**Background**

Pool owners want the floor, walls and waterline cleaned without a hose or a floating cable. We need a cordless tracked pool cleaner that finds its own way and is emptied by hand. The buyer is a contract factory that builds for several pool brands. They reopen prices every year, so purchased items should be available from more than one source.

**Goals**

- Clean pools of up to 200 m² and 3 m depth: floor, walls and waterline.
- Travel at about 10 m/min and run for 3 hours on one charge.
- Move at least 10 m³/h of water and keep back dirt down to 300 microns.
- Hold 4 litres of wet debris, 4 kg. The owner empties it from above, without tools.
- Start and stop with one button; no app.

**Constraints**

- 20,000 a year.
- At most 450 mm wide, 490 mm long and 260 mm high, everything included.
- At most 12 kg dry.
- The owner pulls it out by one hand while it is still full of water: 200 N. It must then drain by itself.
- Electrical parts to IP68 at 3 m. No more than 30 V DC anywhere, the limit for equipment used in pool water.
- Chlorinated or salt water, and sun while it is stored at the poolside.
- Works cost of at most €190, tools not included.
- The maker is a plastics moulder with an assembly line. Its largest press closes with 650 tonnes, and it has no two-material presses.

# The design

### What the pool asks for

- **Energy:** I allow 47 W. Three hours then take 141 Wh.
- **Pressure:** 3 m of water is 29 kPa on every sealed face.
- **Lifting:** 200 N is 9.3 kg of cleaner and about 11 litres of water.
- **Walls:** the cleaner must weigh almost nothing under water, and something must press it on the tile.

The 30 V limit sets the battery. Seven cells in series reach 29.4 V when full; eight would reach 33.6 V. Three strings give 25.2 V × 6 Ah = 151 Wh. Two strings give 101 Wh, only 2.1 hours.

### Where dirt, water and dry parts go

| Choice | Option | Result |
|---|---|---|
| Basket | Flat tray under the motors | Lies under the motor box, so it can't come out from above |
| | **Deep basket behind a sealed motor box** | Lifts straight out through a hatch |
| Brush drive | Own motor for each half | Two more gearmotors (0.8 kg), drivers and shaft seals |
| | **Geared from the front wheels** | Two plastic gears; brush speed follows track speed |
| Hull | Tray and track housings in one | 402 × 430 mm at 0.4 t/cm² needs 690 t: too much |
| | **Tray with separate side covers** | 370 × 408 mm needs at most 605 t |

The price aim decides the brush drive.

Water enters a 176 × 43 mm slot in the belly, lifts a silicone flap and fills the basket. It leaves through the mesh and is thrown upward by an impeller. The basket holds about 4.2 litres to its rim, after the inlet chimney. Its windows have about 870 cm² of mesh, so even 11.5 m³/h would pass at only 37 mm/s. It is 236 × 140 mm at the top, 147 mm over clip and hinge, and passes a hatch of 244 × 149.5 mm.

### One ring gear for track and brush

Each side has a 108 rpm gearmotor. A 12-tooth pinion drives a 56-tooth ring inside the front wheel, module 2. The wheel turns at 108 × 12/56 = 23 rpm. With the track's neutral line at 70.5 mm radius, that is 10.2 m/min.

A second 12-tooth gear in the same ring turns that side's brush half. Both gears lie 44 mm from the axle.

| Drive, each side | Value |
|---|---|
| Motor, rated / peak | 0.8 / 2 N m |
| Allowance for the brush | 0.3 N m |
| Left at the wheel | 0.5 × 4.67 = 2.3 N m |
| Pull at the track | 2.3 / 0.0705 = 33 N |

Both sides pull 66 N. Even 40 N of debris with no buoyancy, plus the cleaner's own 1 N under water, needs 41 N. Grip gives out before the motors do.

At peak torque the tooth load is 2 / 0.012 / cos 20° = 177 N. It acts 21 mm outside a 688 bearing in the seal carrier. The 8 mm shaft then sees 3.7 N m, or 74 MPa.

The track runs on fixed centres. The idler's rim is 2.4 mm larger in radius than the moulded track, which stretches the loop by 0.7 %. The front rim keeps the track's own size, because a larger one would lift the brush off the floor.

The brush flaps dip only 0.3 mm under the lugs. Longer ones would lift the nose under water. The price is a light touch, which tolerances and wear can use up; the flaps need a way to follow the floor before release.

### Staying on a wall

The impeller has 55 mm diameter and 43.5 mm pitch and turns at 2,600 rpm. I expect 11.5 m³/h. Through the 56 mm outlet that is 1.3 m/s, so the jet presses with 3.2 kg/s × 1.3 m/s = 4.2 N. With a clogged basket the pump needs about 0.13 N m, seal included; its motor is rated 0.15.

With only its two foam floats of 0.2 litres each, the flooded cleaner would weigh about 4.2 N, 1.2 N of it for the battery's case. The jet alone would then call for a friction of 4.2 / 4.2 = 1. Four trim floats, two ahead of the others and two on the sides of the filter chamber, add 0.38 litres of foam. Less their own weight they lift 3.2 N, which leaves about 1 N, a friction of 1 / 4.2 = 0.24. Suction under the belly, held by soft strips, must bring that down further. A kilogram of sand adds 6 N, so a sandy basket will keep it on the floor. Sea water is 2.5 % denser and lifts the cleaner by about 2.2 N more, so cleaners for it are built without the trim floats. They weigh 4.2 − 2.2 = 2 N there, a friction of 0.5. The foam is to be trimmed once the cleaner has been weighed under water; whether it sinks level, in salt water too, is to be tested. The program must do the walls first, while the basket is empty.

### Keeping the box dry

One box holds battery, board and all three motors. Its silicone cord is 3 mm thick in a 2.3 mm groove, a squeeze of 23 %. Eighteen M4 screws hold the lid. At a test pressure of 0.5 bar the lid lifts with 1,590 N, or 88 N a screw. Three double-lip seals close the shafts. They will wear. Water in the box could then set the battery on fire, so the pack has a watertight case of its own, welded from 2 mm polycarbonate, with potted leads. Its cells are nested in rows of eleven and ten, which keeps the case to 210 × 76 × 39 mm. A membrane in its top holds back 3 m of water. It must also bear the box's test pressure of 0.5 bar from outside, or the leak test could burst it unseen. It bursts outward under the gas of a failing cell; whether this vent and the box's valve are wide enough is to be tested. A relief valve opens at 0.3 bar.

### Materials and processes

| Pieces | Material | Process and what it asks |
|---|---|---|
| Chassis, shell, side covers, fascia | ASA, for the sun | Injection moulded; slides for side holes and recesses |
| Front cover, lid | PC-ABS | Injection moulded in polished cavities |
| Motor box | PC-ABS | Injection moulded; ribs against pressure |
| Wheels, gears, seal carriers | Acetal | Injection moulded; thin rims, drafted teeth |
| Impeller | PA6-GF30 | Injection moulded; blades must not overlap |
| Basket, its cover, bail | PP | Injection moulded; die-cut mesh fused on |
| Tracks, brush rings | EPDM | Compression moulded |
| Flaps, valves, button | Silicone | Compression moulded; studs strip out |
| Belly strips | TPE | Injection moulded |
| Axles | Stainless 316 | Sawn and turned from hexagon bar |

With no two-material press, every soft piece is separate and is held by studs, stretched on, squeezed or glued.

Bearings, shaft seals, O-rings, 18650 cells, M12 plugs and screws are standard sizes. All four axles and all eight wheel bearings are alike.

### Cables

Motor and battery leads stay in the box, with loops that let its lid be lifted 100 mm before they are unplugged. Panel and distance sensor have keyed M12 plugs in the lid. No cable crosses a moving joint.

### Assembly and service

1. Fit axles, valves, flaps and the fascia to the chassis.
2. Build and close the motor box. Test it through the relief valve's hole, then fit the valve.
3. Lower the box in and screw it from below. Add impeller, duct, floats and filter chamber.
4. Fit brush, gears, wheels, tracks, side covers and belly strips.
5. Set the basket in, plug in the panel and screw the top on.

The top comes off by seven screws from below, with tracks and brush in place.

### Check against the brief

- **200 m²:** a 280 mm brush at 10.2 m/min covers it in 70 minutes, so 3 hours allow two and a half passes. Steering to be tested.
- **Walls and waterline:** to be tested. Marginal on smooth tile, more so in sea water, where it needs a friction of 0.5, and not to be expected with much sand on board; the buyer must be asked whether that will do. At the waterline the nose comes out, and each 0.1 litre of parts lifted clear adds 1 N; the thrust for this is yet to be worked out.
- **Speed:** met by the gearing, 10.2 m/min.
- **Running time:** not shown. 151 / 47 = 3.2 hours. The pump takes 38 W, which leaves 9 W for drives and electronics; to be tested. The brushes' allowance alone, 2 × 0.3 N m at 108 rpm, is 6.8 W at the shafts, or 10.5 W from the battery. If they need it, the pack must get cells of more than 2 Ah.
- **Flow:** missed. 11.5 m³/h is expected through the pump, to be tested, but about a fifth of it comes in by seams and vents, so only some 9 m³/h passes the filter. Soft seals in the seams must keep the leak under 11.5 − 10 = 1.5 m³/h; they may slow the draining. Which seams leak most, and how a seal can sit in each, has still to be worked out.
- **Filter:** not shown. The mesh is drawn 0.3 mm thick, but its openings, at most 300 microns, must still be specified. Notches at the cover's hinge leave gaps 1.8 mm wide, which must be closed. What comes in by seams and vents isn't filtered.
- **Debris:** volume met, 4.2 litres, though dirt hinders the inlet flap when the basket is brim-full. Bail, hinge and clip under 40 N are to be tested.
- **Emptying from above, without tools:** met.
- **One button, no app:** met.
- **Size:** met, 402 × 438 × 233 mm over brush, stretched tracks and charging cap.
- **Mass:** met, 9.3 kg: 9.2 kg of pieces and 0.1 kg for cables and electronic parts.
- **200 N lift:** 29 N of shear a screw on average; the handle itself is to be tested.
- **Draining:** ten tail windows and two belly valves; time to be tested.
- **IP68 at 3 m:** to be tested.
- **30 V:** met, 29.4 V.
- **Water and sun:** ASA on most of the outside and stainless 316 axles and screws serve this. The gloss PC-ABS covers stand the sun less well; ageing to be tested. Chlorine attacks acetal, so all acetal pieces, hinge arms and brush parts included, must be proved in it or change material. The latch spring is 304 and must become 316 for salt water.
- **€190:** not costed; quotes and moulding times must be added up. The geared brush, common axles and standard bought parts serve it.
- **More than one source:** met for bearings, seals, cells and screws. The motors have shafts made to order, and the battery a case; both still need a second supplier, as do the distance sensor and the charging socket.
- **Press limits:** met, at most 605 t and no two-material piece.
- **20,000 a year:** open. It takes 240,000 brush rings and 40,000 tracks; cavities and cycle times must be planned.

The seals for the seams, the closed notches at the cover's hinge, flaps that follow the floor and the 316 latch spring aren't in the model that follows, and must be added before its release.

design.py (build123d, millimetres) builds the pieces and their assembly, and ends with product, the parts list, where each made piece names the folder of its shop programs. Its other words: bodies: what moves as one, the first standing still; joins: how the copies of a body hold; joints: a tree, each at 0 in the pose drawn; after: joints that move first; holds_by: the pair that keeps a setting, or hand, or load; stops: copies that meet at the end of a range; couples: gears, screws, belts and cables; springs: their two ends; cables: drawn only; order: each copy with the way it comes from, and how far; show: about six seconds of the product at work; comes_out: pulls right out; bends: pressed aside as the other moves; limbs: a latch, tab or flap that bends as part of its piece; carries: the load of its use; yearly: how many are made in a year; spec: the ratings, loads, sizes and flows of such a product; drives: what moves each axis; tools: tool points with their payload. Part 1 of 4:

FILE: design.py
"""Cordless tracked pool cleaner. +y is forward; housings are drawn where they stand, round pieces about their own z."""

from functools import cache
from math import acos, atan2, copysign, cos, degrees, hypot, pi, radians, sin, tan

from build123d import *


WALL = 3
DRAFT = 0.7  # ribs, bosses and bores
GAP = 0.3  # between mouldings that only pass each other

# Running gear
FRONT_Y, FRONT_Z = 139, 76
REAR_Y, REAR_Z = -170, 45
TILT = degrees(atan2(FRONT_Z - REAR_Z, FRONT_Y - REAR_Y))  # of the line from axle to axle
TRACK_X, TRACK_W = 178, 42
LUGS, LUG_H, BAND = 65, 3, 5
COG_W, COG_H, GUIDE_W, FRONT_COGS, REAR_COGS = 22, 3.5, 5, 59, 35  # teeth inside the track
CORD = LUG_H + BAND / 2  # the track's neutral line, under the lug tips
# The idler alone stretches the track, so that the front wheel doesn't lift the brush off the floor
STRETCH = 2.4  # its rim is so much larger in radius than the track as moulded: 0.7 % of the length, about 14 N
FRONT_RIM, REAR_RIM = FRONT_Z - LUG_H - BAND, REAR_Z - LUG_H - BAND + STRETCH
WHEEL_X, WHEEL_W, HUB_FROM, HUB_W, GUIDE_FLANGE = 158, 31.5, 7, 29, 2.5
AXLE_X, AXLE_D, HEX, HEX_L, SHOULDER_D = 160.5, 12, 19.05, 4, 15.5
AXLE_STUD, STUD_PITCH, STUD_L, NECK_D, AXLE_INSERT_L = 8, 1.25, 11.5, 6.3, 12
AXLE_THREAD, AXLE_DRILL, AXLE_TAP_DEPTH, AXLE_DRILL_DEPTH, RELIEF_D, RELIEF_W = 5, 4.2, 11, 14, 11.6, 2
BEARING_D, BEARING_W = 24, 6  # 6901, stainless with rubber seals
SIDE_X, SIDE_PANEL_X, SIDE_RIM_X, SIDE_INSET, SIDE_WALL = 201, 198, 190.5, 9, 3.5
HUB_CAP_D, HUB_CAP_T = 29, 1.8

# Gears inside the front wheel
MODULE, PRESSURE, SHIFT, BACKLASH = 2, 20, 0.3, 0.3
PINION_TEETH, RING_TEETH, FACE, RING_SLIT = 12, 56, 12, 1.1
CENTRES = MODULE * (RING_TEETH - PINION_TEETH) / 2
MOTOR_ANGLE, BRUSH_ANGLE = 160, -40
MOTOR_Y, MOTOR_Z = FRONT_Y + CENTRES * cos(radians(MOTOR_ANGLE)), FRONT_Z + CENTRES * sin(radians(MOTOR_ANGLE))
BRUSH_Y, BRUSH_Z = FRONT_Y + CENTRES * cos(radians(BRUSH_ANGLE)), FRONT_Z + CENTRES * sin(radians(BRUSH_ANGLE))

# Brush
# The flaps' tips dip 0.3 under the lugs and wipe the floor. Longer ones, which lie over on it, would lift the nose off its tracks under water
BRUSH_R, FINS, RINGS, RING_L, SLIT = 48, 20, 6, 22.6, 2
FIN_ROOT, FIN_TIP = 1.6, 1
FLOOD_X, FLOOD_W, FLOOD_R, BLEED = 13, 8, 19, (5, 5.6)  # water comes into the rollers at their ends, and air leaves between the flaps
CORE_D, SLEEVE_D, FLANGE_D, BRUSH_X = 51, 58, 62, 4.2
SNAP_ARMS, SNAP_ARC, SNAP_SLIT, BARB_ARC = 3, 84, 1.6, 24  # the brush flange's spring arms
CORE_END, SQUARE, JOURNAL_D, BRUSH_PIN_D = 146, 9, 14, 8
TUNNEL_Y, TUNNEL_Z, TUNNEL_R, ROOF_Y, TONGUE = 169.5, 44.4, 54.5, 194.2, (154, 172)
SUPPORT_Z, SUPPORT_SCREWS = 58, [(0, 121), (0, 131)]

# Chassis
BELLY, FLOOR, HULL_X, HULL_WALL = 18, 21.5, 152, 3.5
HULL_ROWS = [(BELLY, 150, -166, 30), (21, 152, -181, 38), (32, 152, -192, 44), (55, 152, -199.5, 48), (160, 152, -201, 48)]  # z, half width, tail, corner
CHEEK_R, LOBE_R, FASCIA_R, SENSOR_Z, SENSOR_Y, SENSOR_D = 68, 28.5, 62, 116, 168, 16
INLET_X, INLET_Y0, INLET_Y1, THROAT_Y, THROAT_Z = 88, -113, -70, -81, 44
VALVE_X, VALVE_Y, VALVE_D = 83, -25, 44
DRAIN_X, DRAIN_W, DRAIN_Z, DRAIN_PITCH, DRAIN_STUD_Z, DRAIN_STUDS = 60, 90, 41, 17, 51.5, (-36, -12, 12, 36)
DRAIN_ROOT, FLAP_OPEN = 48, 45
STUD_D = 4  # pull-through studs of the soft pieces
STRIP_TIP, STRIP_KNEE, STRIP_W, STRIP_LOW = (142, 45), (118, -156), 9, 3
STRIP_STUDS = [(STRIP_TIP[0] + k * (STRIP_KNEE[0] - STRIP_TIP[0]), STRIP_TIP[1] + k * (STRIP_KNEE[1] - STRIP_TIP[1]))
               for k in (0.04, 0.25, 0.46, 0.67, 0.87)] + [(x, STRIP_KNEE[1]) for x in (88, 48, 8)]
BOX_FEET = [(x, y) for x in (-117.5, 117.5) for y in (7.5, 102)]
# The shell's screws: x, y, seat, top
WELLS = [(0, -185, 122, 125)] + [(s * x, y, *z) for x, y, *z in ((143, -19, 140, 143), (142, 134.5, 153, 156), (124, -182, 109, 134)) for s in (-1, 1)]
WELL_WEBS = [(s * 127.7, -187.3) for s in (-1, 1)]  # hollow webs between the corner wells and the wall
FASCIA_ARC = (15, 60)  # about the front axle, from straight ahead
FASCIA_SCREWS, FASCIA_LUG_Y, FASCIA_SCREW_Z = (-115, -45, 45, 115), 166, 112
BUSH_D, BUSH_X, SHIELD_X = 19, 156, 156.5
AXLE_BOSS_D, AXLE_RIB, FRONT_BARREL, REAR_BARREL, SPOKES = 18, 2.4, 26, 17.5, (0, 45, 90, 180, 225, 270)
BEAM_X, BEAM_Z, BEAM_WEBS = 185, 22.5, range(-108, 53, 32)

# Shell
DECK_Z, DECK_ANGLE = 154.7, 11.5
SLOPE = tan(radians(DECK_ANGLE))
SKIRT, HANDLE_DEPTH, RIM_Z, SHELL_WALL = 46, 30, 192, 3.5
SKIRT_ROWS = [(-SKIRT, 155.8, -203.8, 207, 52), (-9, 154.8, -202.8, 203, 51), (0, 150, -197.8, 193, 46)]  # under the deck, half width, tail, nose, corner
WAIST_ROWS = [(0, 149, -196.8, 148, 45), (0.5, 146, -192, 143.5, 42), (1, 140, -183, 138.5, 38)]  # share of the way from deck to rim
SHOULDER_BLENDS, GRIP_BLEND = (6, 1.5), 2
GRIP_X, GRIP_Y0, GRIP_Y1, APRON_Y, APRON_Z = 95, 153, 186, 172, 129.9
VENTS = [(s * x, y) for s in (-1, 1) for x in (119, 128) for y in (166.5, 176)]
RECESS_X, RECESS_Y, RECESS_Z, LIP_Y, LIP_Z = 47, -169, 157, -172.5, 187
HATCH_X, HATCH_Y0, HATCH_Y1 = 122, -165.5, -16

# Gloss covers
COVER_X, COVER_Y0, COVER_Y1, COVER_R, COVER_LEAN, COVER_EDGE = 139, -182, 137.5, 37, 16, 15
CROWN_Y, CROWN_Z, CROWN_ACROSS, CROWN_ALONG = -10, 214.5, 1200, 2600
FRONT_ROWS = [(CROWN_Y + y, CROWN_Z - y**2 / (2 * CROWN_ALONG), CROWN_ACROSS) for y in (-220, 0, 220)]
SEAM_Y, SEAM = -4, 0.3
PUMP_Y, GRILLE_D, GRILLE_PITCH, VANE_T, VANE_SPLAY = 31, 57, 7, 1.6, 3.5
PANEL_Y, PANEL_Z, PANEL_L, PANEL_W, POD_L, POD_W, PANEL_DEPTH = 95.5, 218, 185, 44, 199, 57, 17
KEY_X, KEY_D, CAP_D, CAP_H, SOCKET_D = 71, 22, 31, 12, 22
CAP_PITCH, CAP_THREAD, CAP_PEG_D = 1, (1.8, 7.6), 3.4
SWITCH_H, KEY_PLAY = 5, 1.5  # the panel board's switch, and the key's free travel above it
LAMPS = [(x, 6.5, 4, 7) for x in (-23, -7.7, 7.7, 23)] + [(x, 16.5, 2.6, 2.6) for x in (-35.5, 35.5)]  # on the panel: x, y, the window's width and length
PANEL_SCREW_X, PANEL_POSTS, PANEL_BOARD_Z, SPOUT_X = 98.5, [(-40, -8), (48, -8)], 207, 4
PANEL_FACE, BOND, LEAD_D, POT_D, POT_H = 2.5, 0.1, 6, 15, 8
SHANK_D, SHANK_FLAT, RING_SEAT_D, RING_SEAT_H = 16, 7, 20, 1.2  # all three sockets: M16 with two flats, on a 16 x 1.5 O-ring
COVER_SCREWS = [(x, y) for x in (-118, 118) for y in (20, 108)]
# Behind the seam the crown falls away ever faster, and the hump rises out of it.
# Rows: y, height in the middle, radius across; for the hump also its half width and the radius of its shoulders
LID_ROWS = [(40, 214, 1200), (CROWN_Y, CROWN_Z, CROWN_ACROSS), (-60, 214, 1200), (-110, 212, 1350), (-160, 206.6, 2200), (-210, 195.5, 6000)]
HUMP_ROWS = [(-45, 212.2, 220, 38, 36), (-83, 215.5, 210, 39.5, 28), (-121, 217.5, 250, 42, 20), (-159, 218.3, 380, 45, 16), (-197, 218.2, 600, 47, 16)]
HUMP_FLANK, HUMP_BLEND = 38, 8
LID_Y0, LID_R, TAIL_LEAN, TAIL_EDGE = -183.5, 39, 14, 1.2
HINGE_X, HINGE_Y, HINGE_Z, LID_OPEN = 100, 19, 198, 100
ARM_R, ARM_W, ARM_T, ARM_WEB, ARM_FOOT_Z, ARM_HEAD_Z, ARM_SCREWS, HINGE_PIN_L = 28, 9, 6, 2.5, 194, 202, (-29, -45), 14
LATCH_X, LATCH_Y, LATCH_Z, LATCH_TOP, LATCH_LOW, LATCH_R, LATCH_OPEN, LATCH_PIN_D = 46, -170, 209, 213.5, 180, 10, 12, 3
TAIL_LOW, BAFFLE_Z = LATCH_Z - 5, 192.5
SHELF_Z, SHELF_T, SHELF_Y, CHEEK_X, FRAME_SCREWS, SPRING_Y = 195.5, 2.5, (-166, -141), 26, [(-18, -146), (18, -146)], -156

# Motor box
TUB_X, TUB_Y0, TUB_Y1, TUB_Z, TUB_TOP, TUB_WALL = 128, -3.5, 121.5, 27, 126, 3.5
FLANGE, FLANGE_T, BOX_TOP, BOX_SEAL, TUB_RIBS = 13, 4, 139, 3, range(-100, 101, 50)
BOX_SCREWS = [(x, y) for x in (-125, -75, -25, 25, 75, 125) for y in (TUB_Y0 - 8, TUB_Y1 + 8)] + [(s * (TUB_X + 8), y) for y in (20, 60) for s in (-1, 1)]
COLLAR_SCREWS = [(s * (TUB_X + 8), MOTOR_Y) for s in (-1, 1)]  # over the motors, in short inserts
MOTOR_X, MOTOR_D, MOTOR_PILOT, MOTOR_PCD, SHAFT_D, SHAFT_FLAT = 124, 36, 22, 28, 8, 3  # the shafts have two flats
CARRIER_X, CARRIER_PCD, CARRIER_NOSE, CARRIER_ANGLES = 138, 53, 16, (60, 180, 300)
LIP_SEAL_D, LIP_SEAL_W, LIP_SEAL_GRIP = 16, 7, 0.25
OUTBOARD_D, OUTBOARD_W, OUTBOARD_Z = 16, 5, 2.5  # the 688 bearing in each seal carrier, on the dry side
PACK_Y, PACK_Z, PACK_SIZE = 48, 31, (210, 76, 39)  # over the pack's watertight case
CLAMP_Z, CLAMP_SCREWS = 72, [(x, y) for x in (-34, 34) for y in (4.6, 92)]
PUMP_Z, PUMP_D, PUMP_H, PUMP_PCD, PUMP_ANGLES = 128, 56, 50, 70, (90, 215, 325)
IMPELLER_Z, IMPELLER_D, IMPELLER_H = 165, 55, 14
# 43 pitch: about 11.5 m3/h and 0.09 N m at 2600 rpm, 0.11 with a clogged basket; the lip seal takes 0.02 more
BLADES, BLADE_RISE, BLADE_SWEEP, BLADE_ARC = 5, 7.5, 62, 20
DUCT_Z, DUCT_TOP, DUCT_PCD, DUCT_ANGLES = 160, 207.7, 78, (90, 210, 330)
BOARD_X, BOARD_Y, BOARD_Z, BOARD_L, BOARD_W, BOARD_T = 80, 40, 122, 84, 68, 1.6
BOARD_HOLES = [(x, y) for x in (-37, 37) for y in (-29, 29)]
BULKHEADS, BULKHEAD_H, PLUG_Z, PLUG_L, RELIEF_VALVE = [(22, PANEL_Y), (-14, PANEL_Y)], 13, 18, 26, (-74, 20)  # the sockets are for panel and sensor
VALVE_NUT_AF, VALVE_NUT_H = 18, 6
FLOAT_X, FLOAT_Y, FLOAT_SIZE, FLOAT_PEGS = 86, 62, (80, 56, 46), (-20, 20)
# With the trim floats the flooded robot weighs about 1 N under water, acting between the axles. They are left out for sea water
TRIM_Y, TRIM_SIZE, SIDE_TRIM = 105, (80, 28, 44), (142, -96, -40, 34, 124)  # at the side: outer x, y from and to, z from and to

# Basket
BASKET_X, BASKET_Y, BASKET_W, BASKET_Z, BASKET_TOP, BASKET_WALL, BASKET_LEAN = 118, -92.5, 140, 25, 185, 2.5, 2.5
CHIMNEY_Z, MESH_T, FLAP_Y, FLAP_ROOT, FLAP_STUDS = 60, 0.3, -75.5, -80, (-72, -24, 24, 72)
FLAP_T, FLAP_RIBS, FLAP_RIB_W, FLAP_RIB_H, FLAP_RIB_Y = 1.5, range(-84, 85, 14), 2, 4.5, -86
MESH_Z0, MESH_Z1, WINDOW_ROWS = 36, 179, ((41, 104), (110, 174))
COVER_PIN_X, COVER_PIN_Y, COVER_PIN_Z, COVER_PIN_D, EAR_L, COVER_OPEN = 60, -22, 190, 2.9, 8, 115
GIRDER_X, BAIL_Z, BAIL_REACH, BAIL_H, BAIL_BAR = 55, 199, 44, 8, 12  # upright, the bail leaves 102 x 43 for the fingers
CLIP_X, CLIP_LEG, CLIP_T, CLIP_Z, CLIP_LOW, CLIP_CATCH, CLIP_OPEN = 14, 5, 1.5, 175, 163, 1.1, 10
KEY_FIN_X, KEY_FIN_Y, KEY_FIN_Z = 60, (-143, -131), 42
SEAL_LIP, SEAL_R, SEAL_FOOT, SEAL_BED, SEAL_BEND = (2 * INLET_X + 12, INLET_Y1 - INLET_Y0 + 12), 7, (6, 10), 0.5, 0.8
CHAMBER_GAP, CHAMBER_WALL, CHAMBER_TOP, GUARD_Z, GUARD_SLOT, GUARD_PITCH = 4, 3.5, 181, 132, 8, 12

UP, DOWN, RIGHT, LEFT, FORE, AFT = (0, 0, 1), (0, 0, -1), (1, 0, 0), (-1, 0, 0), (0, 1, 0), (0, -1, 0)
SIDES = (-1, 1)
CUT, KEEP = Mode.SUBTRACT, Mode.INTERSECT
ON_BASE = (Align.CENTER, Align.CENTER, Align.MIN)


# ---------------------------------------------------------------- features


def polar(r, angle, about=(0, 0)):
    return about[0] + r * cos(radians(angle)), about[1] + r * sin(radians(angle))


def deck(y):
    return DECK_Z + SLOPE * y


def tail(z):
    """The leaning rear face of lid and latch."""
    return WAIST_ROWS[-1][2] + (z - RIM_Z) * tan(radians(TAIL_LEAN))


def outline(x0, x1, y0, y1, z, r=0, slope=0):
    """A rectangle with round corners, on a plane that is z high at y = 0 and rises forward by slope."""
    y, length = (y0 + y1) / 2, (y1 - y0) * hypot(1, slope)
    with BuildSketch(Plane(((x0 + x1) / 2, y, z + slope * y), RIGHT, (0, -slope, 1))) as sketch:
        RectangleRounded(abs(x1 - x0), length, r) if r > 0 else Rectangle(abs(x1 - x0), length)
    return sketch.sketch.face().outer_wire()


def skin(wires, ruled=True):
    return Solid.make_loft(list(wires), ruled)


def block(x0, x1, y0, y1, z0, z1, r=0, draft=DRAFT):
    """A pad or rib that has its size at z0 and narrows by draft toward z1."""
    (x0, x1), lean = sorted((x0, x1)), abs(z1 - z0) * tan(radians(draft))
    return skin([outline(x0, x1, y0, y1, z0, r), outline(x0 + lean, x1 - lean, y0 + lean, y1 - lean, z1, r and r - lean)])


def peg(at, way, d, length, draft=DRAFT):
    """A boss or a core pin of diameter d at its foot, narrowing by draft."""
    place = Plane(at, z_dir=way)
    return Solid.make_cone(d / 2, d / 2 - length * tan(radians(draft)), length, place) if draft else Solid.make_cylinder(d / 2, length, place)


def pilot(at, way, screw, depth):
    """The cored hole for a thread-forming screw, with its lead-in."""
    return peg(at, way, 0.8 * screw, depth, 0.5) + peg(at, way, screw + 0.2, 0.6, 40)


def figure(corners, plane=Plane.XY, inset=0):
    """A polygon through (u, v) or (u, v, radius), anticlockwise, moved inward by inset."""
    points, moved = [Vector(*c[:2]) for c in corners], []
    for before, here, after in zip(points[-1:] + points, points, points[1:] + points[:1]):
        a, b = ((q - p).normalized().rotate(Axis.Z, 90) for p, q in ((before, here), (here, after)))
        moved.append(here + (a + b) * (inset / (1 + a.dot(b))))
    with BuildSketch() as sketch:
        Polygon(*moved, align=None)
        for corner, at in zip(corners, moved):
            if len(corner) > 2:
                fillet(sketch.vertices().sort_by_distance(at)[0], corner[2])
    return plane * sketch.sketch.face().outer_wire()


def prism(corners, plane, start, end, draft=0):
    """That polygon drawn out along the plane's normal, narrowing by draft toward the end."""
    if not draft:
        return Solid.extrude(Face(figure(corners, plane.offset(start))), plane.z_dir * (end - start))
    return skin([figure(corners, plane.offset(start)), figure(corners, plane.offset(end), abs(end - start) * tan(radians(draft)))])


def turned(profile):
    """A solid of revolution about z through (radius, z)."""
    return Solid.revolve(Face(figure(profile, Plane.XZ)), 360, Axis.Z)


def stadium(length, width, z, y=0):
    with BuildSketch(Plane((0, y, z), RIGHT, UP)) as sketch:
        SlotOverall(length, width)
    return sketch.sketch.face().outer_wire()


def at_deck(edges, drop=0):
    """Those of the edges that run level with the sloping deck, so far under it."""
    return [edge for edge in edges if all(abs(deck((edge @ t).Y) - drop - (edge @ t).Z) < 0.05 for t in (0, 0.5, 1))]


def under_deck(drop):
    """All that lies more than drop under the sloping deck."""
    return prism([(-300, -50), (300, -50), (300, deck(300) - drop), (-300, deck(-300) - drop)], Plane.YZ, -250, 250)


def slab(x0, x1, y0, y1, z0, z1):
    return Solid.make_box(abs(x1 - x0), y1 - y0, z1 - z0, Plane((min(x0, x1), y0, z0)))


def stud(at, way, grip):
    """A soft stud whose barb is pulled through a wall that is grip thick."""
    r = STUD_D / 2
    return Plane(at, z_dir=way) * turned([(0, -1), (r + 0.05, -1), (r + 0.05, grip), (r + 0.6, grip + 0.2), (r - 0.7, grip + 2.5), (0, grip + 2.5)])


def both(*solids):
    """These features and their mirror images on the left."""
    return [*solids, *(s.mirror(Plane.YZ) for s in solids)]


def wedge(inset, x):
    """The track's outline, inset from the lug tips, on the plane at x."""
    front, rear, top = (FRONT_Y, FRONT_Z), (REAR_Y, REAR_Z), 90 + 2 * TILT
    with BuildLine(Plane.YZ.offset(x)) as line:
        nose = ThreePointArc(*(polar(FRONT_Z - inset, a, front) for a in (-90, 0, top)))
        heel = ThreePointArc(*(polar(REAR_Z - inset, a, rear) for a in (top, 180, 270)))
        Line(nose @ 1, heel @ 0)
        Line(heel @ 1, nose @ 0)
    return line.wire()


def along_track(share):
    """The point (y, z) of the track's neutral line and its outward angle, that share of the way round from its nose."""
    wrap, run = pi + 2 * radians(TILT), FRONT_Y - REAR_Y
    big, small, top = FRONT_Z - CORD, REAR_Z - CORD, degrees(wrap) - 90
    length = wrap * big + (2 * pi - wrap) * small + 2 * run
    s = (share * length + wrap * big / 2) % length
    if s < wrap * big:
        return polar(big, degrees(s / big) - 90, (FRONT_Y, FRONT_Z)), degrees(s / big) - 90
    if (s := s - wrap * big) < run:
        return polar(s, top + 90, polar(big, top, (FRONT_Y, FRONT_Z))), top
    if (s := s - run) < (2 * pi - wrap) * small:
        return polar(small, top + degrees(s / small), (REAR_Y, REAR_Z)), top + degrees(s / small)
    return (REAR_Y + s - (2 * pi - wrap) * small, CORD), 270


def toothed(teeth, root, tip, thin, z):
    """An involute outline with a tooth on +x; thin comes off each flank."""
    angle = radians(PRESSURE)
    base = MODULE * teeth / 2 * cos(angle)
    roll = lambda r: tan(a := acos(min(base / r, 1))) - a
    half = lambda r: degrees((pi / 2 + 2 * SHIFT * tan(angle)) / teeth + tan(angle) - angle - roll(r) - thin / base)
    low, edges = max(root, base), []
    for k in range(teeth):
        at = lambda r, side, k=k: (*polar(r, 360 * k / teeth + side * half(r)), z)
        for side in SIDES:
            edges.append(Edge.make_three_point_arc(*(at(r, side) for r in (low, (2 * low + tip) / 3, tip)[::-side])))
            if root < low:
                edges.append(Edge.make_line(at(root, side), at(low, side)))
        edges += [Edge.make_line(at(tip, -1), at(tip, 1)), Edge.make_line(at(root, 1), at(root, -1, k + 1))]
    return Wire(edges)


def pinion_teeth(z0, z1):
    pitch, lean = MODULE * PINION_TEETH / 2, abs(z1 - z0) * tan(radians(0.6))
    root, tip = pitch - MODULE * (1.25 - SHIFT), pitch + MODULE * (1 + SHIFT)
    return skin([toothed(PINION_TEETH, root - d, tip - d, BACKLASH / 4 + d, z) for d, z in ((0, z0), (lean, z1))])


def cogged(radius, count, z0, z1):
    """A wheel's rim with grooves for the track's teeth, one of them on +x."""
    wires = []
    for z, d in ((z0, 0), (z1, (z1 - z0) * tan(radians(0.6)))):
        groove = [(radius - d, -2.3 - d), (radius - COG_H - GAP - d, -1.4 - d), (radius - COG_H - GAP - d, 1.4 + d), (radius - d, 2.3 + d)]
        wires.append(Wire.make_polygon([(*polar(r, 360 * k / count + degrees(v / r)), z) for k in range(count) for r, v in groove]))
    return skin(wires)


def d_shaft(d, flat, z0, z1, draft=0):
    """A shaft with two flats, or its bore; draft widens it toward z0."""
    lean = (z1 - z0) * tan(radians(draft))
    return peg((0, 0, z0), UP, d + 2 * lean, z1 - z0, draft) - both(block(flat + lean, d, -d, d, z0, z1, draft=-draft))


# ---------------------------------------------------------------- outer forms, each also as seen a wall further in


@cache
def hull(wall):
    """The chassis tub, open at the top and the front."""
    lean = lambda z: wall * (78 - z) / 320  # the side walls thin upward, for draft
    lift = (1, 0.85, 0.45, 0.12, 0)
    back = (0.1, 0.5, 0.92, 1, 1)
    rows = [(z + wall * up, x - wall - lean(z), y + wall * aft, r - wall * aft) for (z, x, y, r), up, aft in zip(HULL_ROWS, lift, back)]
    return skin(outline(-x, x, y, 290, z, r) for z, x, y, r in rows)


@cache
def tunnel(wall):
    """The room in which the brush turns, between the cheeks."""
    r = TUNNEL_R + wall
    with BuildPart() as part:
        with BuildSketch(Plane.YZ):
            with BuildLine():
                roof = ThreePointArc(*(polar(r, a, (TUNNEL_Y, TUNNEL_Z)) for a in (172, 110, 55)))
                Polyline(roof @ 1, (300, (roof @ 1).Y), (300, 0), ((roof @ 0).X - 0.8, 0), roof @ 0)
            make_face()
        extrude(amount=HULL_X + 20, both=True)
        if not wall:
            add(block(-HULL_X + 2.8, HULL_X - 2.8, 0, 310, 0, 110, draft=0.6), mode=KEEP)
    return part.part


def inlet(wall):
    """The suction slot, which narrows from its front edge."""
    return skin(outline(-x - wall, x + wall, y0 - wall, y1 + wall * 1.1, z, 2 + wall) for x, y0, y1, z in
                ((INLET_X, INLET_Y0, INLET_Y1, BELLY), (INLET_X - 0.6, INLET_Y0 + 0.6, THROAT_Y, THROAT_Z)))


@cache
def shell_form(wall):
    """The skirt with its chamfered shoulder, and the waist that rises from the deck to the rim."""
    drops = (wall, 0.35 * wall, min(wall, WALL))
    insets = (wall, wall, 0.62 * wall)
    skirt = skin(outline(-x + i, x - i, y0 + i, y1 - i * (1.4 if z == 0 else 1), DECK_Z + z - d, r - i, SLOPE) for (z, x, y0, y1, r), d,
                 i in zip(SKIRT_ROWS, drops, insets))
    if not wall:
        for (z, *_), radius in zip(SKIRT_ROWS[1:], SHOULDER_BLENDS):
            skirt = skirt.fillet(radius, at_deck(skirt.edges(), -z))
    waist = skin((outline(-x + i, x - i, y0 + i, y1 - i, DECK_Z + k * (RIM_Z - DECK_Z) - min(wall, WALL), r - i, SLOPE * (1 - k))
                  for (k, x, y0, y1, r), i in zip(WAIST_ROWS, (wall, 0.85 * wall, 0.75 * wall))), False)
    return skirt + waist


def grip(wall):
    """The handle's opening, which narrows downward."""
    rows = ((3, GRIP_X + 0.6, GRIP_Y0 - 1.6, GRIP_Y1 + 0.2, 15), (-HANDLE_DEPTH, GRIP_X - 5, APRON_Y, GRIP_Y1 - 1, 6))
    return skin(outline(-x - wall, x + wall, y0 - wall, y1 + wall, DECK_Z + z, r + wall, SLOPE) for z, x, y0, y1, r in rows)


def canopy(wall, rows, y0, corner):
    """A gloss top: a leaning skirt under a crown that curves both ways. It runs on under the rim."""
    with BuildPart() as part:
        for y, high, radius in rows:
            top, half = high - wall, COVER_X + 30
            edge = top - half**2 / (2 * radius)
            with BuildSketch(Plane.XZ.offset(-y)):
                with BuildLine():
                    ThreePointArc((half, edge), (0, top), (-half, edge))
                    Polyline((-half, edge), (-half, RIM_Z - 40), (half, RIM_Z - 40), (half, edge))
                make_face()
        loft()
        out = 12 * tan(radians(COVER_LEAN)) - wall / cos(radians(COVER_LEAN))
        add(block(-COVER_X - out, COVER_X + out, y0 - out, COVER_Y1 + out, RIM_Z - 12, CROWN_Z + 5, corner + out, COVER_LEAN), mode=KEEP)
        fillet(part.faces().sort_by(Axis.Z)[-1].edges(), COVER_EDGE - wall)
    return part.part


@cache
def front_form(wall):
    """The canopy with the panel's pod."""
    drop = 16 + wall / 3
    flare = 2 * drop * tan(radians(24)) - 2.2 * wall
    with BuildPart() as part:
        add(skin([stadium(POD_L + flare, POD_W + flare, PANEL_Z - drop, PANEL_Y), stadium(POD_L - wall, POD_W - wall, PANEL_Z - wall, PANEL_Y)]))
        if not wall:
            fillet(part.edges().group_by(Axis.Z)[-1], 2.5)
        add(canopy(wall, FRONT_ROWS, COVER_Y0, COVER_R))
        if not wall:
            fillet(part.edges(Select.NEW), 6)
    return part.part


@cache
def lid_canopy(wall):
    return canopy(wall, LID_ROWS, LID_Y0, LID_R)


def hump(wall):
    """A crowned ridge with round shoulders. Its nose lies under the lid's crown, and its flanks widen to triangles as that falls away."""
    with BuildPart() as part:
        for y, high, radius, half, shoulder in HUMP_ROWS:
            knee, low = high - half**2 / (2 * radius), RIM_Z - 8
            x = half - wall * tan(radians(HUMP_FLANK / 2))
            foot = x + (knee - wall - low) / tan(radians(HUMP_FLANK))
            with BuildSketch(Plane.XZ.offset(-y)):
                with BuildLine():
                    ThreePointArc((x, knee - wall), (0, high - wall), (-x, knee - wall))
                    Polyline((-x, knee - wall), (-foot, low), (foot, low), (x, knee - wall))
                make_face()
                fillet(vertices().group_by(Axis.Y)[-1], shoulder - wall)
        loft()
    return part.part


@cache
def lid_form(wall):
    """Canopy and hump, cut off together by the leaning rear face."""
    above = slab(-200, 200, -250, SEAM_Y + 20, RIM_Z - 6, 250)
    with BuildPart() as part:
        add(lid_canopy(wall) & above)
        add(hump(wall) & above)
        if not wall:
            fillet(part.edges(Select.NEW).filter_by_position(Axis.Z, RIM_Z - 5, 250), HUMP_BLEND)
        add(behind_tail(wall), mode=CUT)
        if not wall:
            fillet(part.edges(Select.NEW).filter_by_position(Axis.Z, RIM_Z + 4, 250), TAIL_EDGE)
    return part.part


def behind_tail(depth):
    """All behind the leaning rear face, or behind a plane that lies depth further in."""
    return prism([(-260, 150), (tail(150) + depth, 150), (tail(240) + depth, 240), (-260, 240)], Plane.YZ, -150, 150)


def horn(wall):
    """The transducer's horn in the fascia."""
    rows = ((SENSOR_Y, SENSOR_Z, SENSOR_D / 2 - 1), (203, SENSOR_Z - 6.5, 18.3))
    return skin(Wire.make_circle(r + wall, Plane((0, y, z), RIGHT, FORE)) for y, z, r in rows)


@cache
def tub_form(wall):
    """The motor box's tub, whose front steps out over the brush tunnel."""
    lean = lambda z: (TUB_TOP - z) * tan(radians(0.6)) + wall
    rows = ((TUB_Z + wall, 13), (50 + 0.2 * wall, 13), (80 + 0.2 * wall, 0), (TUB_TOP + wall, 0))
    return skin(outline(-TUB_X + lean(z), TUB_X - lean(z), TUB_Y0 + lean(z), TUB_Y1 - step - lean(z), z, 6 - wall) for z, step in rows)


def around_tub(out, z0, z1, draft=0):
    """The outline of the tub's rim, moved out by so much."""
    return block(-TUB_X - out, TUB_X + out, TUB_Y0 - out, TUB_Y1 + out, z0, z1, max(6 + out, 1.5), draft)


def basket_form(wall, top=BASKET_TOP, low=None):
    rows = [(z, wall + (BASKET_TOP - z) * tan(radians(BASKET_LEAN))) for z in (low or BASKET_Z + wall, top)]
    return skin(outline(-BASKET_X + i, BASKET_X - i, BASKET_Y - BASKET_W / 2 + i, BASKET_Y + BASKET_W / 2 - i, z, 15 - i) for z, i in rows)


def chimney(wall):
    """The basket's inlet, which fits over the chassis's throat."""
    return block(-INLET_X - 3.5 - wall, INLET_X + 3.5 + wall, INLET_Y0 - 3.5 - wall, INLET_Y1 + 1.5 + wall, BASKET_Z - 1 + 0.8 * wall,
                 CHIMNEY_Z - BASKET_WALL + wall, 3 + wall, 1)


@cache
def side_form(wall):
    """The right side cover: a round-edged wedge with two sunk panels and a slanted bar between them."""
    with BuildPart() as part:
        add(skin([wedge(SIDE_INSET + wall, SIDE_RIM_X - wall), wedge(SIDE_INSET + wall + 0.4, SIDE_X - wall)]))
        fillet(part.faces().sort_by(Axis.X)[-1].edges(), 5 - wall)
        sink = SIDE_X - SIDE_PANEL_X
        for bar in ([(-260, -20), (-103, -20), (73, 160), (-260, 160)], [(-43, -20), (260, -20), (260, 160), (124, 160)]):
            wires = []
            for x, inset in ((SIDE_X + 0.6, -1), (SIDE_PANEL_X, 1.6 * sink)):
                field = Face(wedge(19 + inset - 0.3 * wall, x - wall)) & Face(figure(bar, Plane.YZ.offset(x - wall), inset - 0.3 * wall))
                field = field.face()
                corners = field.vertices().sort_by_distance((x, -20, 50))[:2].sort_by(Axis.Z)
                radii = (28, 5) if bar[0][0] < -200 else (7, 45)
                for corner, radius in zip(corners, radii):
                    field = field.fillet_2d(radius - 0.5 * inset, [field.vertices().sort_by_distance(corner)[0]])
                wires.append(field.outer_wire())
            add(skin(wires), mode=CUT)
    return part.part


# ---------------------------------------------------------------- chassis, shell and covers

AXLES = [(FRONT_Y, FRONT_Z), (REAR_Y, REAR_Z)]


def drain_face(z):
    """The y of the chassis's sloping tail at that height."""
    (z0, _, y0, _), (z1, _, y1, _) = HULL_ROWS[2:4]
    return y0 + (y1 - y0) * (z - z0) / (z1 - z0)


def well_bores():
    """The screw wells and counterbores that open in the belly."""
    wells = WELLS + [(x, y, TUB_Z - WALL, TUB_Z) for x, y in BOX_FEET]
    bores = [peg((x, y, seat), DOWN, 8.4, seat - 10, -0.55) + peg((x, y, top), DOWN, 4.4, top - seat, -0.55) for x, y, seat, top in wells]
    return bores + [peg((x, y, deck(y) - SKIRT), DOWN, 5.2, 60, -0.55) for x, y in WELL_WEBS]


def side_bores():
    """The holes for the axles' inserts and the brush bush in the right wall."""
    seats = [peg((AXLE_X, y, z), LEFT, AXLE_STUD + 0.9, AXLE_INSERT_L + 1, 0.55) + peg((AXLE_X, y, z), LEFT, AXLE_STUD + 2, 0.6, 45) for y, z in AXLES]
    keyway = prism([(BRUSH_Y + u, BRUSH_Z + v) for u, v in ((8, -1.6), (10.9, -1.6), (10.9, 1.6), (8, 1.6))], Plane.YZ, BUSH_X, BUSH_X - 5.3, 0.55)
    return seats + [keyway, peg((BUSH_X, BRUSH_Y, BRUSH_Z), LEFT, BUSH_D, 10, 0.55) + peg((BUSH_X, BRUSH_Y, BRUSH_Z), LEFT, BUSH_D + 1, 0.6, 45)]


def spoke(axle, angle, reach, x, depth):
    """A rib on the right wall, from an axle outward, that stands out to x."""
    place = Plane((0, *axle), (0, *polar(1, angle)), RIGHT)
    return place * block(0, reach, -AXLE_RIB / 2, AXLE_RIB / 2, x, x - depth, draft=-0.6)


def barrel(axle, radius, ribs, depth):
    """An axle's boss, tied by ribs to a ring that spreads its moment over the wall."""
    ring = peg((AXLE_X, *axle), LEFT, 2 * radius, depth, -0.6) - peg((AXLE_X, *axle), LEFT, 2 * (radius - AXLE_RIB), depth, 0.6)
    return ring + peg((AXLE_X, *axle), LEFT, AXLE_BOSS_D, depth, -0.6) + [spoke(axle, 360 * k / ribs, radius - 1, AXLE_X, depth) for k in range(ribs)]


def beam():
    """A ribbed beam between the wheels. It stiffens the wall, and the side cover's skid bears under it."""
    bay = lambda y0, y1, wall: [(y0, BEAM_Z + wall), (y1, BEAM_Z + wall), (y1, deck(y1) - SKIRT - 1 - wall), (y0, deck(y0) - SKIRT - 1 - wall)]
    half = HULL_WALL / 2
    pockets = [prism(bay(y0 + half, y1 - half, HULL_WALL), Plane.YZ, HULL_X - 1, BEAM_X, -0.55) for y0, y1 in zip(BEAM_WEBS, BEAM_WEBS[1:])]
    return prism(bay(BEAM_WEBS[0] - half, BEAM_WEBS[-1] + half, 0), Plane.YZ, HULL_X - 1, BEAM_X, 0.55) - pockets


def drain_windows():
    """Ten windows in the tail, and the holes for their flaps' studs."""
    window = lambda x: [(x - 7.2, DRAIN_Z - 6), (x + 7.2, DRAIN_Z - 6), (x + 7.2, DRAIN_Z + 6), (x - 7.2, DRAIN_Z + 6)]
    return both(*[prism(window(DRAIN_X + k * DRAIN_PITCH), Plane.XZ, 203, 186, 1) for k in range(-2, 3)],
                *[peg((DRAIN_X + x, -203, DRAIN_STUD_Z), FORE, STUD_D, 12, 0) for x in DRAIN_STUDS])


@cache
def make_chassis():
    across = lambda y, z, r: peg((-200, y, z), RIGHT, 2 * r, 400, 0)
    with BuildPart() as part:
        add(hull(0))
        add(hull(HULL_WALL), mode=CUT)
        # Brush tunnel, up to the fascia
        add(tunnel(WALL) & hull(1.5) & slab(-200, 200, 0, ROOF_Y, 0, 120))
        # Webs between the screw wells and the walls
        webs = both(*[block(x, HULL_X, y - 6.1, y + 6.1, seat, BELLY, draft=-0.55) for x, y, seat, _ in WELLS if x > 140])
        add([web & hull(1.5) for web in webs + [peg((x, y, 90), DOWN, 11, 70, -0.55) for x, y in WELL_WEBS]])
        # Side outline: the rim laps under the shell, the cheeks are round
        shoulder = block(-200, 200, FRONT_Y - 5, APRON_Y, 120, 200) & under_deck(SKIRT + 0.2)
        add((slab(-200, 200, -250, FRONT_Y + 2, 0, 200) + shoulder + across(FRONT_Y, FRONT_Z, CHEEK_R) + across(BRUSH_Y, BRUSH_Z, LOBE_R))
            & under_deck(SKIRT - 4), mode=KEEP)
        add([peg((x, y, seat + WALL), DOWN, 12.6, seat - 17, -0.55) & hull(1.5) for x, y, seat, _ in WELLS])
        add([peg((x, y, top), DOWN, 8, top - seat, -0.55) for x, y, seat, top in WELLS if top > seat + WALL])
        add(tunnel(0), mode=CUT)
        add([peg((x, y, SUPPORT_Z), UP, 7.6, 30, -0.6) & tunnel(1.5) for x, y in SUPPORT_SCREWS])
        add([pilot((x, y, SUPPORT_Z), UP, 3.5, depth) for (x, y), depth in zip(SUPPORT_SCREWS, (12, 24.5))], mode=CUT)
        horn_notch = [(1.5, 178), (4.2, 180), (7.7, 185), (9.6, 190), (10.7, 195), (10.7, 210)]
        add([block(-1.8, 1.8, TONGUE[0] - GAP, TONGUE[1] + GAP, 90, 105, draft=0),
             prism(horn_notch + [(-x, y) for x, y in horn_notch[::-1]], Plane.XY, 85, 105)], mode=CUT)

        # Gear shields, axle bosses, bush seats and beams
        x, rounds = HULL_X - 0.5, ((FRONT_Y, FRONT_Z, CHEEK_R), (BRUSH_Y, BRUSH_Z, LOBE_R))
        shield = [peg((x, y, z), RIGHT, 2 * r - 0.1, SHIELD_X - x, 1) for y, z, r in rounds]
        room = [peg((x - 1, y, z), RIGHT, 2 * r - 5.6, 7, -1) for y, z, r in rounds]
        below_skirt = lambda y: prism([(y, FLOOR), (250, FLOOR), (250, deck(250) - SKIRT - 0.5), (y, deck(y) - SKIRT - 0.5)], Plane.YZ, 150, 160, 1)
        front, rear = AXLES
        spokes = [spoke(front, angle, CHEEK_R - 2, SHIELD_X, SHIELD_X - x) & below_skirt(60) for angle in SPOKES]
        add(both((shield[0] + shield[1] - room) & below_skirt(125), barrel(front, FRONT_BARREL, 8, AXLE_X - x), *spokes,
                 barrel(rear, REAR_BARREL, 4, 34) - hull(2), peg((BUSH_X, BRUSH_Y, BRUSH_Z), LEFT, BUSH_D + 5.5, 5, -1), beam()))
        add(both(*side_bores()), mode=CUT)
        # Slots in which the motor box's seal carriers come down
        add(both(prism([(MOTOR_Y - 11.2, MOTOR_Z - 11.3, 10.8), (MOTOR_Y + 11.2, MOTOR_Z - 11.3, 10.8), (MOTOR_Y + 12.2, 145), (MOTOR_Y - 12.2, 145)],
                       Plane.YZ, 146, 160, -1)), mode=CUT)

        # Belly: throat, seats for box and basket, ribs, and the fin that lets the basket in one way only
        add(inlet(2.5))
        add(inlet(0), mode=CUT)
        add([peg((x, y, TUB_Z), DOWN, 13.5, 7, -1) for x, y in BOX_FEET])
        add([block(x - 1.2, x + 1.2, 2, 104, FLOOR - 1, TUB_Z - 0.5) for x in (-80, -40, 0, 40, 80)])
        foot = basket_form(GAP - CHAMBER_GAP, FLOOR + 0.01, FLOOR).bounding_box()  # the ribs' ends locate the filter chamber
        add([block(foot.min.X, foot.max.X, y - 1.2, y + 1.2, FLOOR - 1, BASKET_Z) for y in (-142, -52)])
        add(both(block(27, 29.4, foot.min.Y, -142, FLOOR - 1, BASKET_Z - 0.5), block(27, 29.4, -52, foot.max.Y, FLOOR - 1, BASKET_Z - 0.5)))
        add(block(KEY_FIN_X - 1.6, KEY_FIN_X + 1.6, *KEY_FIN_Y, FLOOR - 1, KEY_FIN_Z, draft=1))
        add(well_bores(), mode=CUT)
        with BuildSketch(Plane.XY.offset(BELLY)):
            with Locations(*[(s * VALVE_X, VALVE_Y) for s in SIDES]):
                Circle(STUD_D / 2)
                with PolarLocations(12, 6):
                    Circle(4.5)
            with Locations(*[(s * x, y) for s in SIDES for x, y in STRIP_STUDS]):
                Circle(STUD_D / 2)
        extrude(amount=FLOOR - BELLY, mode=CUT)
        with BuildSketch(Plane((0, (INLET_Y0 + INLET_Y1) / 2, FLOOR), RIGHT, UP)):
            for out, mode in ((SEAL_FOOT[1] + GAP, Mode.ADD), (SEAL_FOOT[0] - GAP, CUT)):
                RectangleRounded(*(size + 2 * out for size in SEAL_LIP), SEAL_R + out, mode=mode)
        extrude(amount=-SEAL_BED, mode=CUT)
        add(drain_windows(), mode=CUT)

        # Forks for the fascia's screws
        for x in FASCIA_SCREWS:
            add(block(x - 7, x + 7, FASCIA_LUG_Y - 3.2, FASCIA_LUG_Y + 0.2, 100, FASCIA_SCREW_Z + 6, draft=0.55))
            add(prism([(x - 2.1, FASCIA_SCREW_Z - 2.1, 2), (x + 2.1, FASCIA_SCREW_Z - 2.1, 2), (x + 2.4, 125), (x - 2.4, 125)], Plane.XZ, -160, -170), mode=CUT)
    return part.part


@cache
def make_fascia():
    round_face = lambda r: peg((-150, FRONT_Y, FRONT_Z), RIGHT, 2 * r, 300, 0)
    with BuildPart() as part:
        with BuildSketch(Plane.YZ):
            with BuildLine():
                outer, inner = (ThreePointArc(*(polar(r, a, (FRONT_Y, FRONT_Z)) for a in (FASCIA_ARC[0], sum(FASCIA_ARC) / 2, FASCIA_ARC[1])))
                                for r in (FASCIA_R, FASCIA_R - WALL))
                Line(outer @ 0, inner @ 0)
                Line(outer @ 1, inner @ 1)
            make_face()
        extrude(amount=150, both=True)
        add(prism([(-148.8, 60), (148.8, 60), (148.8, 150), (-148.8, 150)], Plane.XZ, -165, -205, 0.7), mode=KEEP)
        add(horn(2.5) & round_face(FASCIA_R - 1))
        add(peg((0, SENSOR_Y - 12, SENSOR_Z), FORE, SENSOR_D + 5.2, 40, -DRAFT) & round_face(FASCIA_R - 1))
        add(horn(0), mode=CUT)
        fillet(part.edges(Select.NEW).filter_by_position(Axis.Y, SENSOR_Y + 3, 250), 1.5)
        add(peg((0, SENSOR_Y - 2, SENSOR_Z), AFT, SENSOR_D + 0.05, 11, -0.55) + peg((0, SENSOR_Y - 12, SENSOR_Z), FORE, SENSOR_D + 1.2, 0.6, 45)
            + peg((0, SENSOR_Y - 3, SENSOR_Z), FORE, SENSOR_D - 2, 3, 0), mode=CUT)
        add([peg((x, FASCIA_LUG_Y + 0.05, FASCIA_SCREW_Z), FORE, 8.2, 30, -DRAFT) & round_face(FASCIA_R - 1) for x in FASCIA_SCREWS])
        add([pilot((x, FASCIA_LUG_Y, FASCIA_SCREW_Z), FORE, 3.9, 18) for x in FASCIA_SCREWS], mode=CUT)
    return part.part


def handle_relief():
    """Where the skirt is cut back under the handle."""
    return prism([(APRON_Y + 0.6, 120), (260, 120), (260, deck(260) - HANDLE_DEPTH + 0.5), (APRON_Y + 5, deck(APRON_Y + 5) - HANDLE_DEPTH + 0.5, 9)],
                 Plane.YZ, -200, 200)


def finger_recess():
    """The pocket under the latch, less the lip that the latch hooks under."""
    pocket = prism([(-RECESS_X, RECESS_Z, 4), (RECESS_X, RECESS_Z, 4), (RECESS_X, 200), (-RECESS_X, 200)], Plane.XZ, -RECESS_Y, 230, -1)
    return pocket - prism([(LIP_Y, LIP_Z), (RECESS_Y + 1, LIP_Z), (RECESS_Y + 1, RIM_Z), (RECESS_Y - 0.5, RIM_Z), (LIP_Y, LIP_Z + 1.5)], Plane.YZ, -25, 25)

@cache
def make_shell():
    inside = shell_form(1.5)
    with BuildPart() as part:
        add(shell_form(0))
        add(shell_form(SHELL_WALL), mode=CUT)
        # Handle: its opening, the apron under it, and the cut-back skirt
        add(grip(2.8) & inside)
        apron = block(-170, 170, APRON_Y - 3.6, APRON_Y + 0.4, 200, APRON_Z, draft=0.55)
        add([(apron & inside) - under_deck(SKIRT), apron & block(-148.9, 148.9, 160, 180, 150, 125)])
        add(grip(0), mode=CUT)
        fillet(at_deck(part.edges(Select.NEW)), GRIP_BLEND)
        add(handle_relief(), mode=CUT)
        # The nick where the handle's chamfer meets the shoulder
        add(both(peg((153.4, 110, deck(110) - 7), UP, 5, 12, -8) - slab(0, 151.6, 0, 200, 0, 300)), mode=CUT)
        with BuildSketch(Plane.XY.offset(170)):
            with Locations(*VENTS):
                SlotOverall(5.5, 3)
            with Locations((-KEY_X, 146)):
                Circle(1.25)
        extrude(amount=30, mode=CUT)
        # Tongues that shut the chassis's motor slots
        add(both(prism([(MOTOR_Y - 15, MOTOR_Z + 2), (MOTOR_Y + 15, MOTOR_Z + 2), (MOTOR_Y + 15.5, deck(MOTOR_Y + 15) - SKIRT + 1),
                        (MOTOR_Y - 15.5, deck(MOTOR_Y - 15) - SKIRT + 1)], Plane.YZ, 150, 160)
                 & block(152.15, 155.7, 0, 200, 135, 85, draft=0.55) - peg((150, MOTOR_Y, MOTOR_Z), RIGHT, 22.2, 10, 0)))
        # Bosses for the screws from below
        add([peg((x, y, top), UP, 7.8, 60 if x else RECESS_Z - 1.5 - top, -0.55) & inside for x, y, _, top in WELLS])
        add([pilot((x, y, top), UP, 3.9, 35 if x else RECESS_Z - WALL - top) & shell_form(2.2) for x, y, _, top in WELLS], mode=CUT)

        # Rim: the lip inside the gloss covers, the finger recess and the openings
        lip = lambda i, z0, z1, draft: block(-COVER_X + i, COVER_X - i, COVER_Y0 + i, COVER_Y1 - i, z0, z1, COVER_R - i, draft)
        add(lip(3.8, RIM_Z - 0.5, RIM_Z + 2, COVER_LEAN) - lip(6.5, RIM_Z - 1, RIM_Z + 3, -1) - slab(-76, 76, -200, -150, 150, 220))
        add(block(-RECESS_X - 3.5, RECESS_X + 3.5, -230, RECESS_Y + 3.2, RIM_Z, RECESS_Z - 3.2, 0, 0.55) & inside)
        add(finger_recess(), mode=CUT)
        with BuildSketch(Plane.XY.offset(RIM_Z - WALL)):
            with Locations((0, (HATCH_Y0 + HATCH_Y1) / 2)):
                RectangleRounded(2 * HATCH_X, HATCH_Y1 - HATCH_Y0, 15)
            with Locations(*[(s * HINGE_X, HINGE_Y - 13.5) for s in SIDES]):
                Rectangle(ARM_T + 1, 51)
            with Locations((0, PUMP_Y)):
                Circle(32)
            with Locations((SPOUT_X, PANEL_Y)):
                Circle(18)  # the panel's plug goes through
            with Locations(*COVER_SCREWS):
                Circle(2)
        extrude(amount=WALL, mode=CUT)
        # Cradles for the hinge pins, shut at both ends
        add(both(*[block(HINGE_X + k * (ARM_T / 2 + 0.5), HINGE_X + k * (HINGE_PIN_L / 2 + 1.9), HINGE_Y - 4.8, HINGE_Y + 4.8, RIM_Z - 0.5,
                         HINGE_Z + 2) for k in SIDES]))
        add(both(prism([(HINGE_Y - 2.1, HINGE_Z - 2.1, 2), (HINGE_Y + 2.1, HINGE_Z - 2.1, 2), (HINGE_Y + 2.3, 205), (HINGE_Y - 2.3, 205)], Plane.YZ,
                       HINGE_X - HINGE_PIN_L / 2 - GAP, HINGE_X + HINGE_PIN_L / 2 + GAP)), mode=CUT)
    return part.part


def grille():
    """Seven splayed vanes and two arched ties in a beaded ring. Notches in the ring's skirt let the air out from under the covers."""
    r, top = GRILLE_D / 2, CROWN_Z - 0.2
    vanes = [[(k * GRILLE_PITCH + copysign(out, k), y) for out, y in ((VANE_SPLAY, -r - 1), (-0.5, 0), (VANE_SPLAY, r + 1))] for k in (-3, -2, -1, 1, 2, 3)]
    with BuildPart() as part:
        with BuildSketch(Plane((0, PUMP_Y, top), RIGHT, UP)):
            Rectangle(VANE_T, GRILLE_D + 4)
            for through in vanes + [[(-26, -14), (0, 1), (26, -14)], [(-7, 13), (0, 17), (7, 13)]]:
                SlotArc(Edge.make_three_point_arc(*through), VANE_T)
            Circle(r + 1, mode=KEEP)
        extrude(amount=-2.8)
        add(Pos(0, PUMP_Y) * turned([(r + 0.2, DUCT_TOP + GAP), (r + 2.4, DUCT_TOP + GAP), (r + 2.6, top - 1.5), (r + 2.5, top + 1, 0.9), (r, top + 1, 0.9)]))
        with Locations((0, PUMP_Y)), PolarLocations(r + 1.5, 4, 45):
            add(block(-3, 3, -3, 3, DUCT_TOP, top - 3.7), mode=CUT)
    return part.part


@cache
def make_front_cover():
    inside = front_form(1.5)
    with BuildPart() as part:
        add(front_form(0) & block(-200, 200, SEAM_Y + SEAM / 2, 200, RIM_Z, 240, draft=0.6))
        add(front_form(WALL), mode=CUT)
        add([peg((0, PUMP_Y, 200), UP, GRILLE_D + 2.5, 20, 0),
             Solid.extrude(Face(stadium(PANEL_L + 0.5, PANEL_W + 0.5, PANEL_Z - 4, PANEL_Y)), (0, 0, 5))], mode=CUT)
        add(grille())
        add([peg((x, y, RIM_Z), UP, 7.6, 25, -DRAFT) & inside for x, y in COVER_SCREWS])
        add([pilot((x, y, RIM_Z), UP, 3.5, 11.5) for x, y in COVER_SCREWS], mode=CUT)
        ear = PANEL_Z - PANEL_DEPTH + 2.5
        add(both(peg((PANEL_SCREW_X, PANEL_Y, ear), UP, 6.4, 15, -DRAFT) & inside))
        add(both(pilot((PANEL_SCREW_X, PANEL_Y, ear), UP, 2.9, 9)), mode=CUT)
        # Keepers over the hinge pins and the stops of the open lid
        keepers = [block(HINGE_X + k * 5.3 - 0.9, HINGE_X + k * 5.3 + 0.9, HINGE_Y - 4, HINGE_Y + 4, HINGE_Z + 2.1, 215, draft=-DRAFT) for k in SIDES]
        stop = block(HINGE_X - 4, HINGE_X + 4, -1, 1, HINGE_Z + ARM_W / 2, 215, draft=-DRAFT)
        add(both(*[rib & inside for rib in (*keepers, stop)]))
    return part.part


def on_tail(x, z0, z1, r, start, end, flare=0):
    """A plate with round corners, from start to end ahead of the leaning rear face, wider by flare at its foot."""
    face = Plane((0, tail(z0) + start, z0), RIGHT, (0, -cos(radians(TAIL_LEAN)), sin(radians(TAIL_LEAN))))
    high = (z1 - z0) / cos(radians(TAIL_LEAN))
    return Solid.extrude(Face(figure([(-x - flare, 0, r), (x + flare, 0, r), (x, high, r), (-x, high, r)], face)), (0, end - start, 0))


def latch_window():
    """In the lid's rear face, open downward. It runs on a little into the roof, where the paddle's top tips in."""
    top, y = LATCH_TOP + 1.6, tail(LATCH_TOP) + WALL + 2
    run_out = prism([(y - 30, top - 60), (y + 60, top - 60), (y - 5, top + 5), (y - 30, top + 5)], Plane.YZ, -60, 60)
    return on_tail(LATCH_X + 0.5, 170, top, LATCH_R + 0.5, -2, 10, 0.55) & run_out


@cache
def make_lid():
    inside = lid_form(1.5)
    with BuildPart() as part:
        add(lid_form(0) & block(-200, 200, -250, SEAM_Y - SEAM / 2, RIM_Z, 240, draft=0.6))
        add(lid_form(WALL), mode=CUT)
        # A rebate lets the front edge swing over the front cover
        add(lid_canopy(1.1) & block(-200, 200, SEAM_Y - 2.3, 50, 185, 230), mode=CUT)
        add(latch_window(), mode=CUT)
        bosses = [(s * HINGE_X, y, ARM_FOOT_Z + 3.5, 10.3) for s in SIDES for y in ARM_SCREWS] + [(x, y, SHELF_Z, 18) for x, y in FRAME_SCREWS]
        add([peg((x, y, z), UP, 7.6, 25, -DRAFT) & inside for x, y, z, _ in bosses])
        # Ribs that spread the hinge arms' moment, and two that keep the latch pin in
        ribs = [block(HINGE_X - 0.8, HINGE_X + 0.8, y0, y1, z, 220, draft=-0.6) for y0, y1,
                z in ((ARM_SCREWS[0], -10.5, ARM_HEAD_Z), (-105, ARM_SCREWS[0], ARM_FOOT_Z + 3.6))]
        add(both(*[rib & inside for rib in (*ribs, block(30.5, 32.1, LATCH_Y - 2, LATCH_Y + 5, LATCH_Z - 2, 222, draft=-0.6))]))
        add([pilot((x, y, z), UP, 3.5, depth) for x, y, z, depth in bosses], mode=CUT)
        # Ribs that hold the basket down over its end walls, and the latch's rest
        add(both(block(BASKET_X - BASKET_WALL, BASKET_X - 1, -135, -55, BASKET_TOP + BASKET_WALL, 220, draft=-0.6) & inside))
        add(block(-4, 4, SPRING_Y + 2, SPRING_Y + 4, LATCH_Z + 2.5, 220, draft=-DRAFT) & inside)
    return part.part


@cache
def make_latch_frame():
    """A bracket under the hump. With latch, pin and spring on it, it slides in through the lid's window.."""
    low = SHELF_Z - SHELF_T
    with BuildPart() as part:
        add(block(-CHEEK_X - 4, CHEEK_X + 4, *SHELF_Y, low, SHELF_Z, 3))
        cheek = prism([(LATCH_Y - 3.1, LATCH_Z - 8), (LATCH_Y + 2, SHELF_Z + 0.5), (LATCH_Y + 2, low), (LATCH_Y + 14, low),
                       (LATCH_Y + 3.6, LATCH_Z + 3.8, 3), (LATCH_Y - 2.9, LATCH_Z + 3.8, 2.5)], Plane.YZ, 20, 40)
        add(both(cheek & block(CHEEK_X - 0.2, CHEEK_X + 3.2, -200, -100, low, 215, draft=0.6)))
        add(peg((-40, LATCH_Y, LATCH_Z), RIGHT, LATCH_PIN_D - 0.05, 80, 0), mode=CUT)
        # The spring's pip, and the posts that end the latch's travel
        add(peg((0, SPRING_Y, SHELF_Z - 0.5), UP, 5.4, 4, 4) - peg((0, SPRING_Y, SHELF_Z + 4), DOWN, 2.4, 4, 2))
        add(both(block(3.9, 6.4, SPRING_Y + 1.5, SPRING_Y + 7, SHELF_Z - 0.5, TAIL_LOW - 3.7)))
        add([peg((x, y, low), UP, 4, 3, 0) for x, y in FRAME_SCREWS], mode=CUT)
    return part.part


@cache
def make_latch():
    back = lambda z: tail(z) + 1.5
    with BuildPart() as part:
        add(on_tail(LATCH_X, LATCH_LOW, LATCH_TOP, LATCH_R, 0, WALL))
        chamfer(max(part.faces(), key=lambda f: f.area - f.center().Y).edges(), 0.7)
        # Hook, with a lead-in under its tip
        tip, top = RECESS_Y - 0.8, LIP_Z - GAP
        add(prism([(back(top - 4), top - 4), (tip - 3, top - 3.7), (tip, top - 0.7), (tip, top), (back(top), top + 0.15)], Plane.YZ, -30, 30)
            & prism([(-22, 170), (22, 170), (22, 200), (-22, 200)], Plane.XZ, 185, 165, 1))
        lug = prism([(back(LATCH_Z - 6), LATCH_Z - 6), (LATCH_Y + 3.6, LATCH_Z - 3.4, 3), (LATCH_Y + 3.6, LATCH_Z + 3.4, 3),
                     (back(LATCH_Z + 3.7), LATCH_Z + 3.7)], Plane.YZ, 15, 35)
        add(both(lug & prism([(CHEEK_X - 3.9, 190), (CHEEK_X - 0.4, 190), (CHEEK_X - 0.4, 220), (CHEEK_X - 3.9, 220)], Plane.XZ, 180, 160, 0.6)))
        # A baffle keeps the pump from drawing through the finger recess
        add(prism([(0.6 - LATCH_X, BAFFLE_Z), (LATCH_X - 0.6, BAFFLE_Z), (LATCH_X - 0.6, BAFFLE_Z + 1.9), (0.6 - LATCH_X, BAFFLE_Z + 1.9)], Plane.XZ,
                  -back(BAFFLE_Z), -RECESS_Y - 0.4, 0.55))
        # Tail: a channel over the spring
        channel = [(3.7, LATCH_Z - 0.2), (3.7, TAIL_LOW - 0.2), (6.7, TAIL_LOW - 0.2), (6.7, LATCH_Z - 0.2), (10.5, LATCH_Z - 0.2), (10.5, LATCH_Z + 2.7)]
        add(prism(channel + [(-x, z) for x, z in channel[::-1]], Plane.XZ, 177, -SPRING_Y - 5, 0.55))
        add(peg((-40, LATCH_Y, LATCH_Z), RIGHT, LATCH_PIN_D + 0.25, 80, 0), mode=CUT)
    return part.part
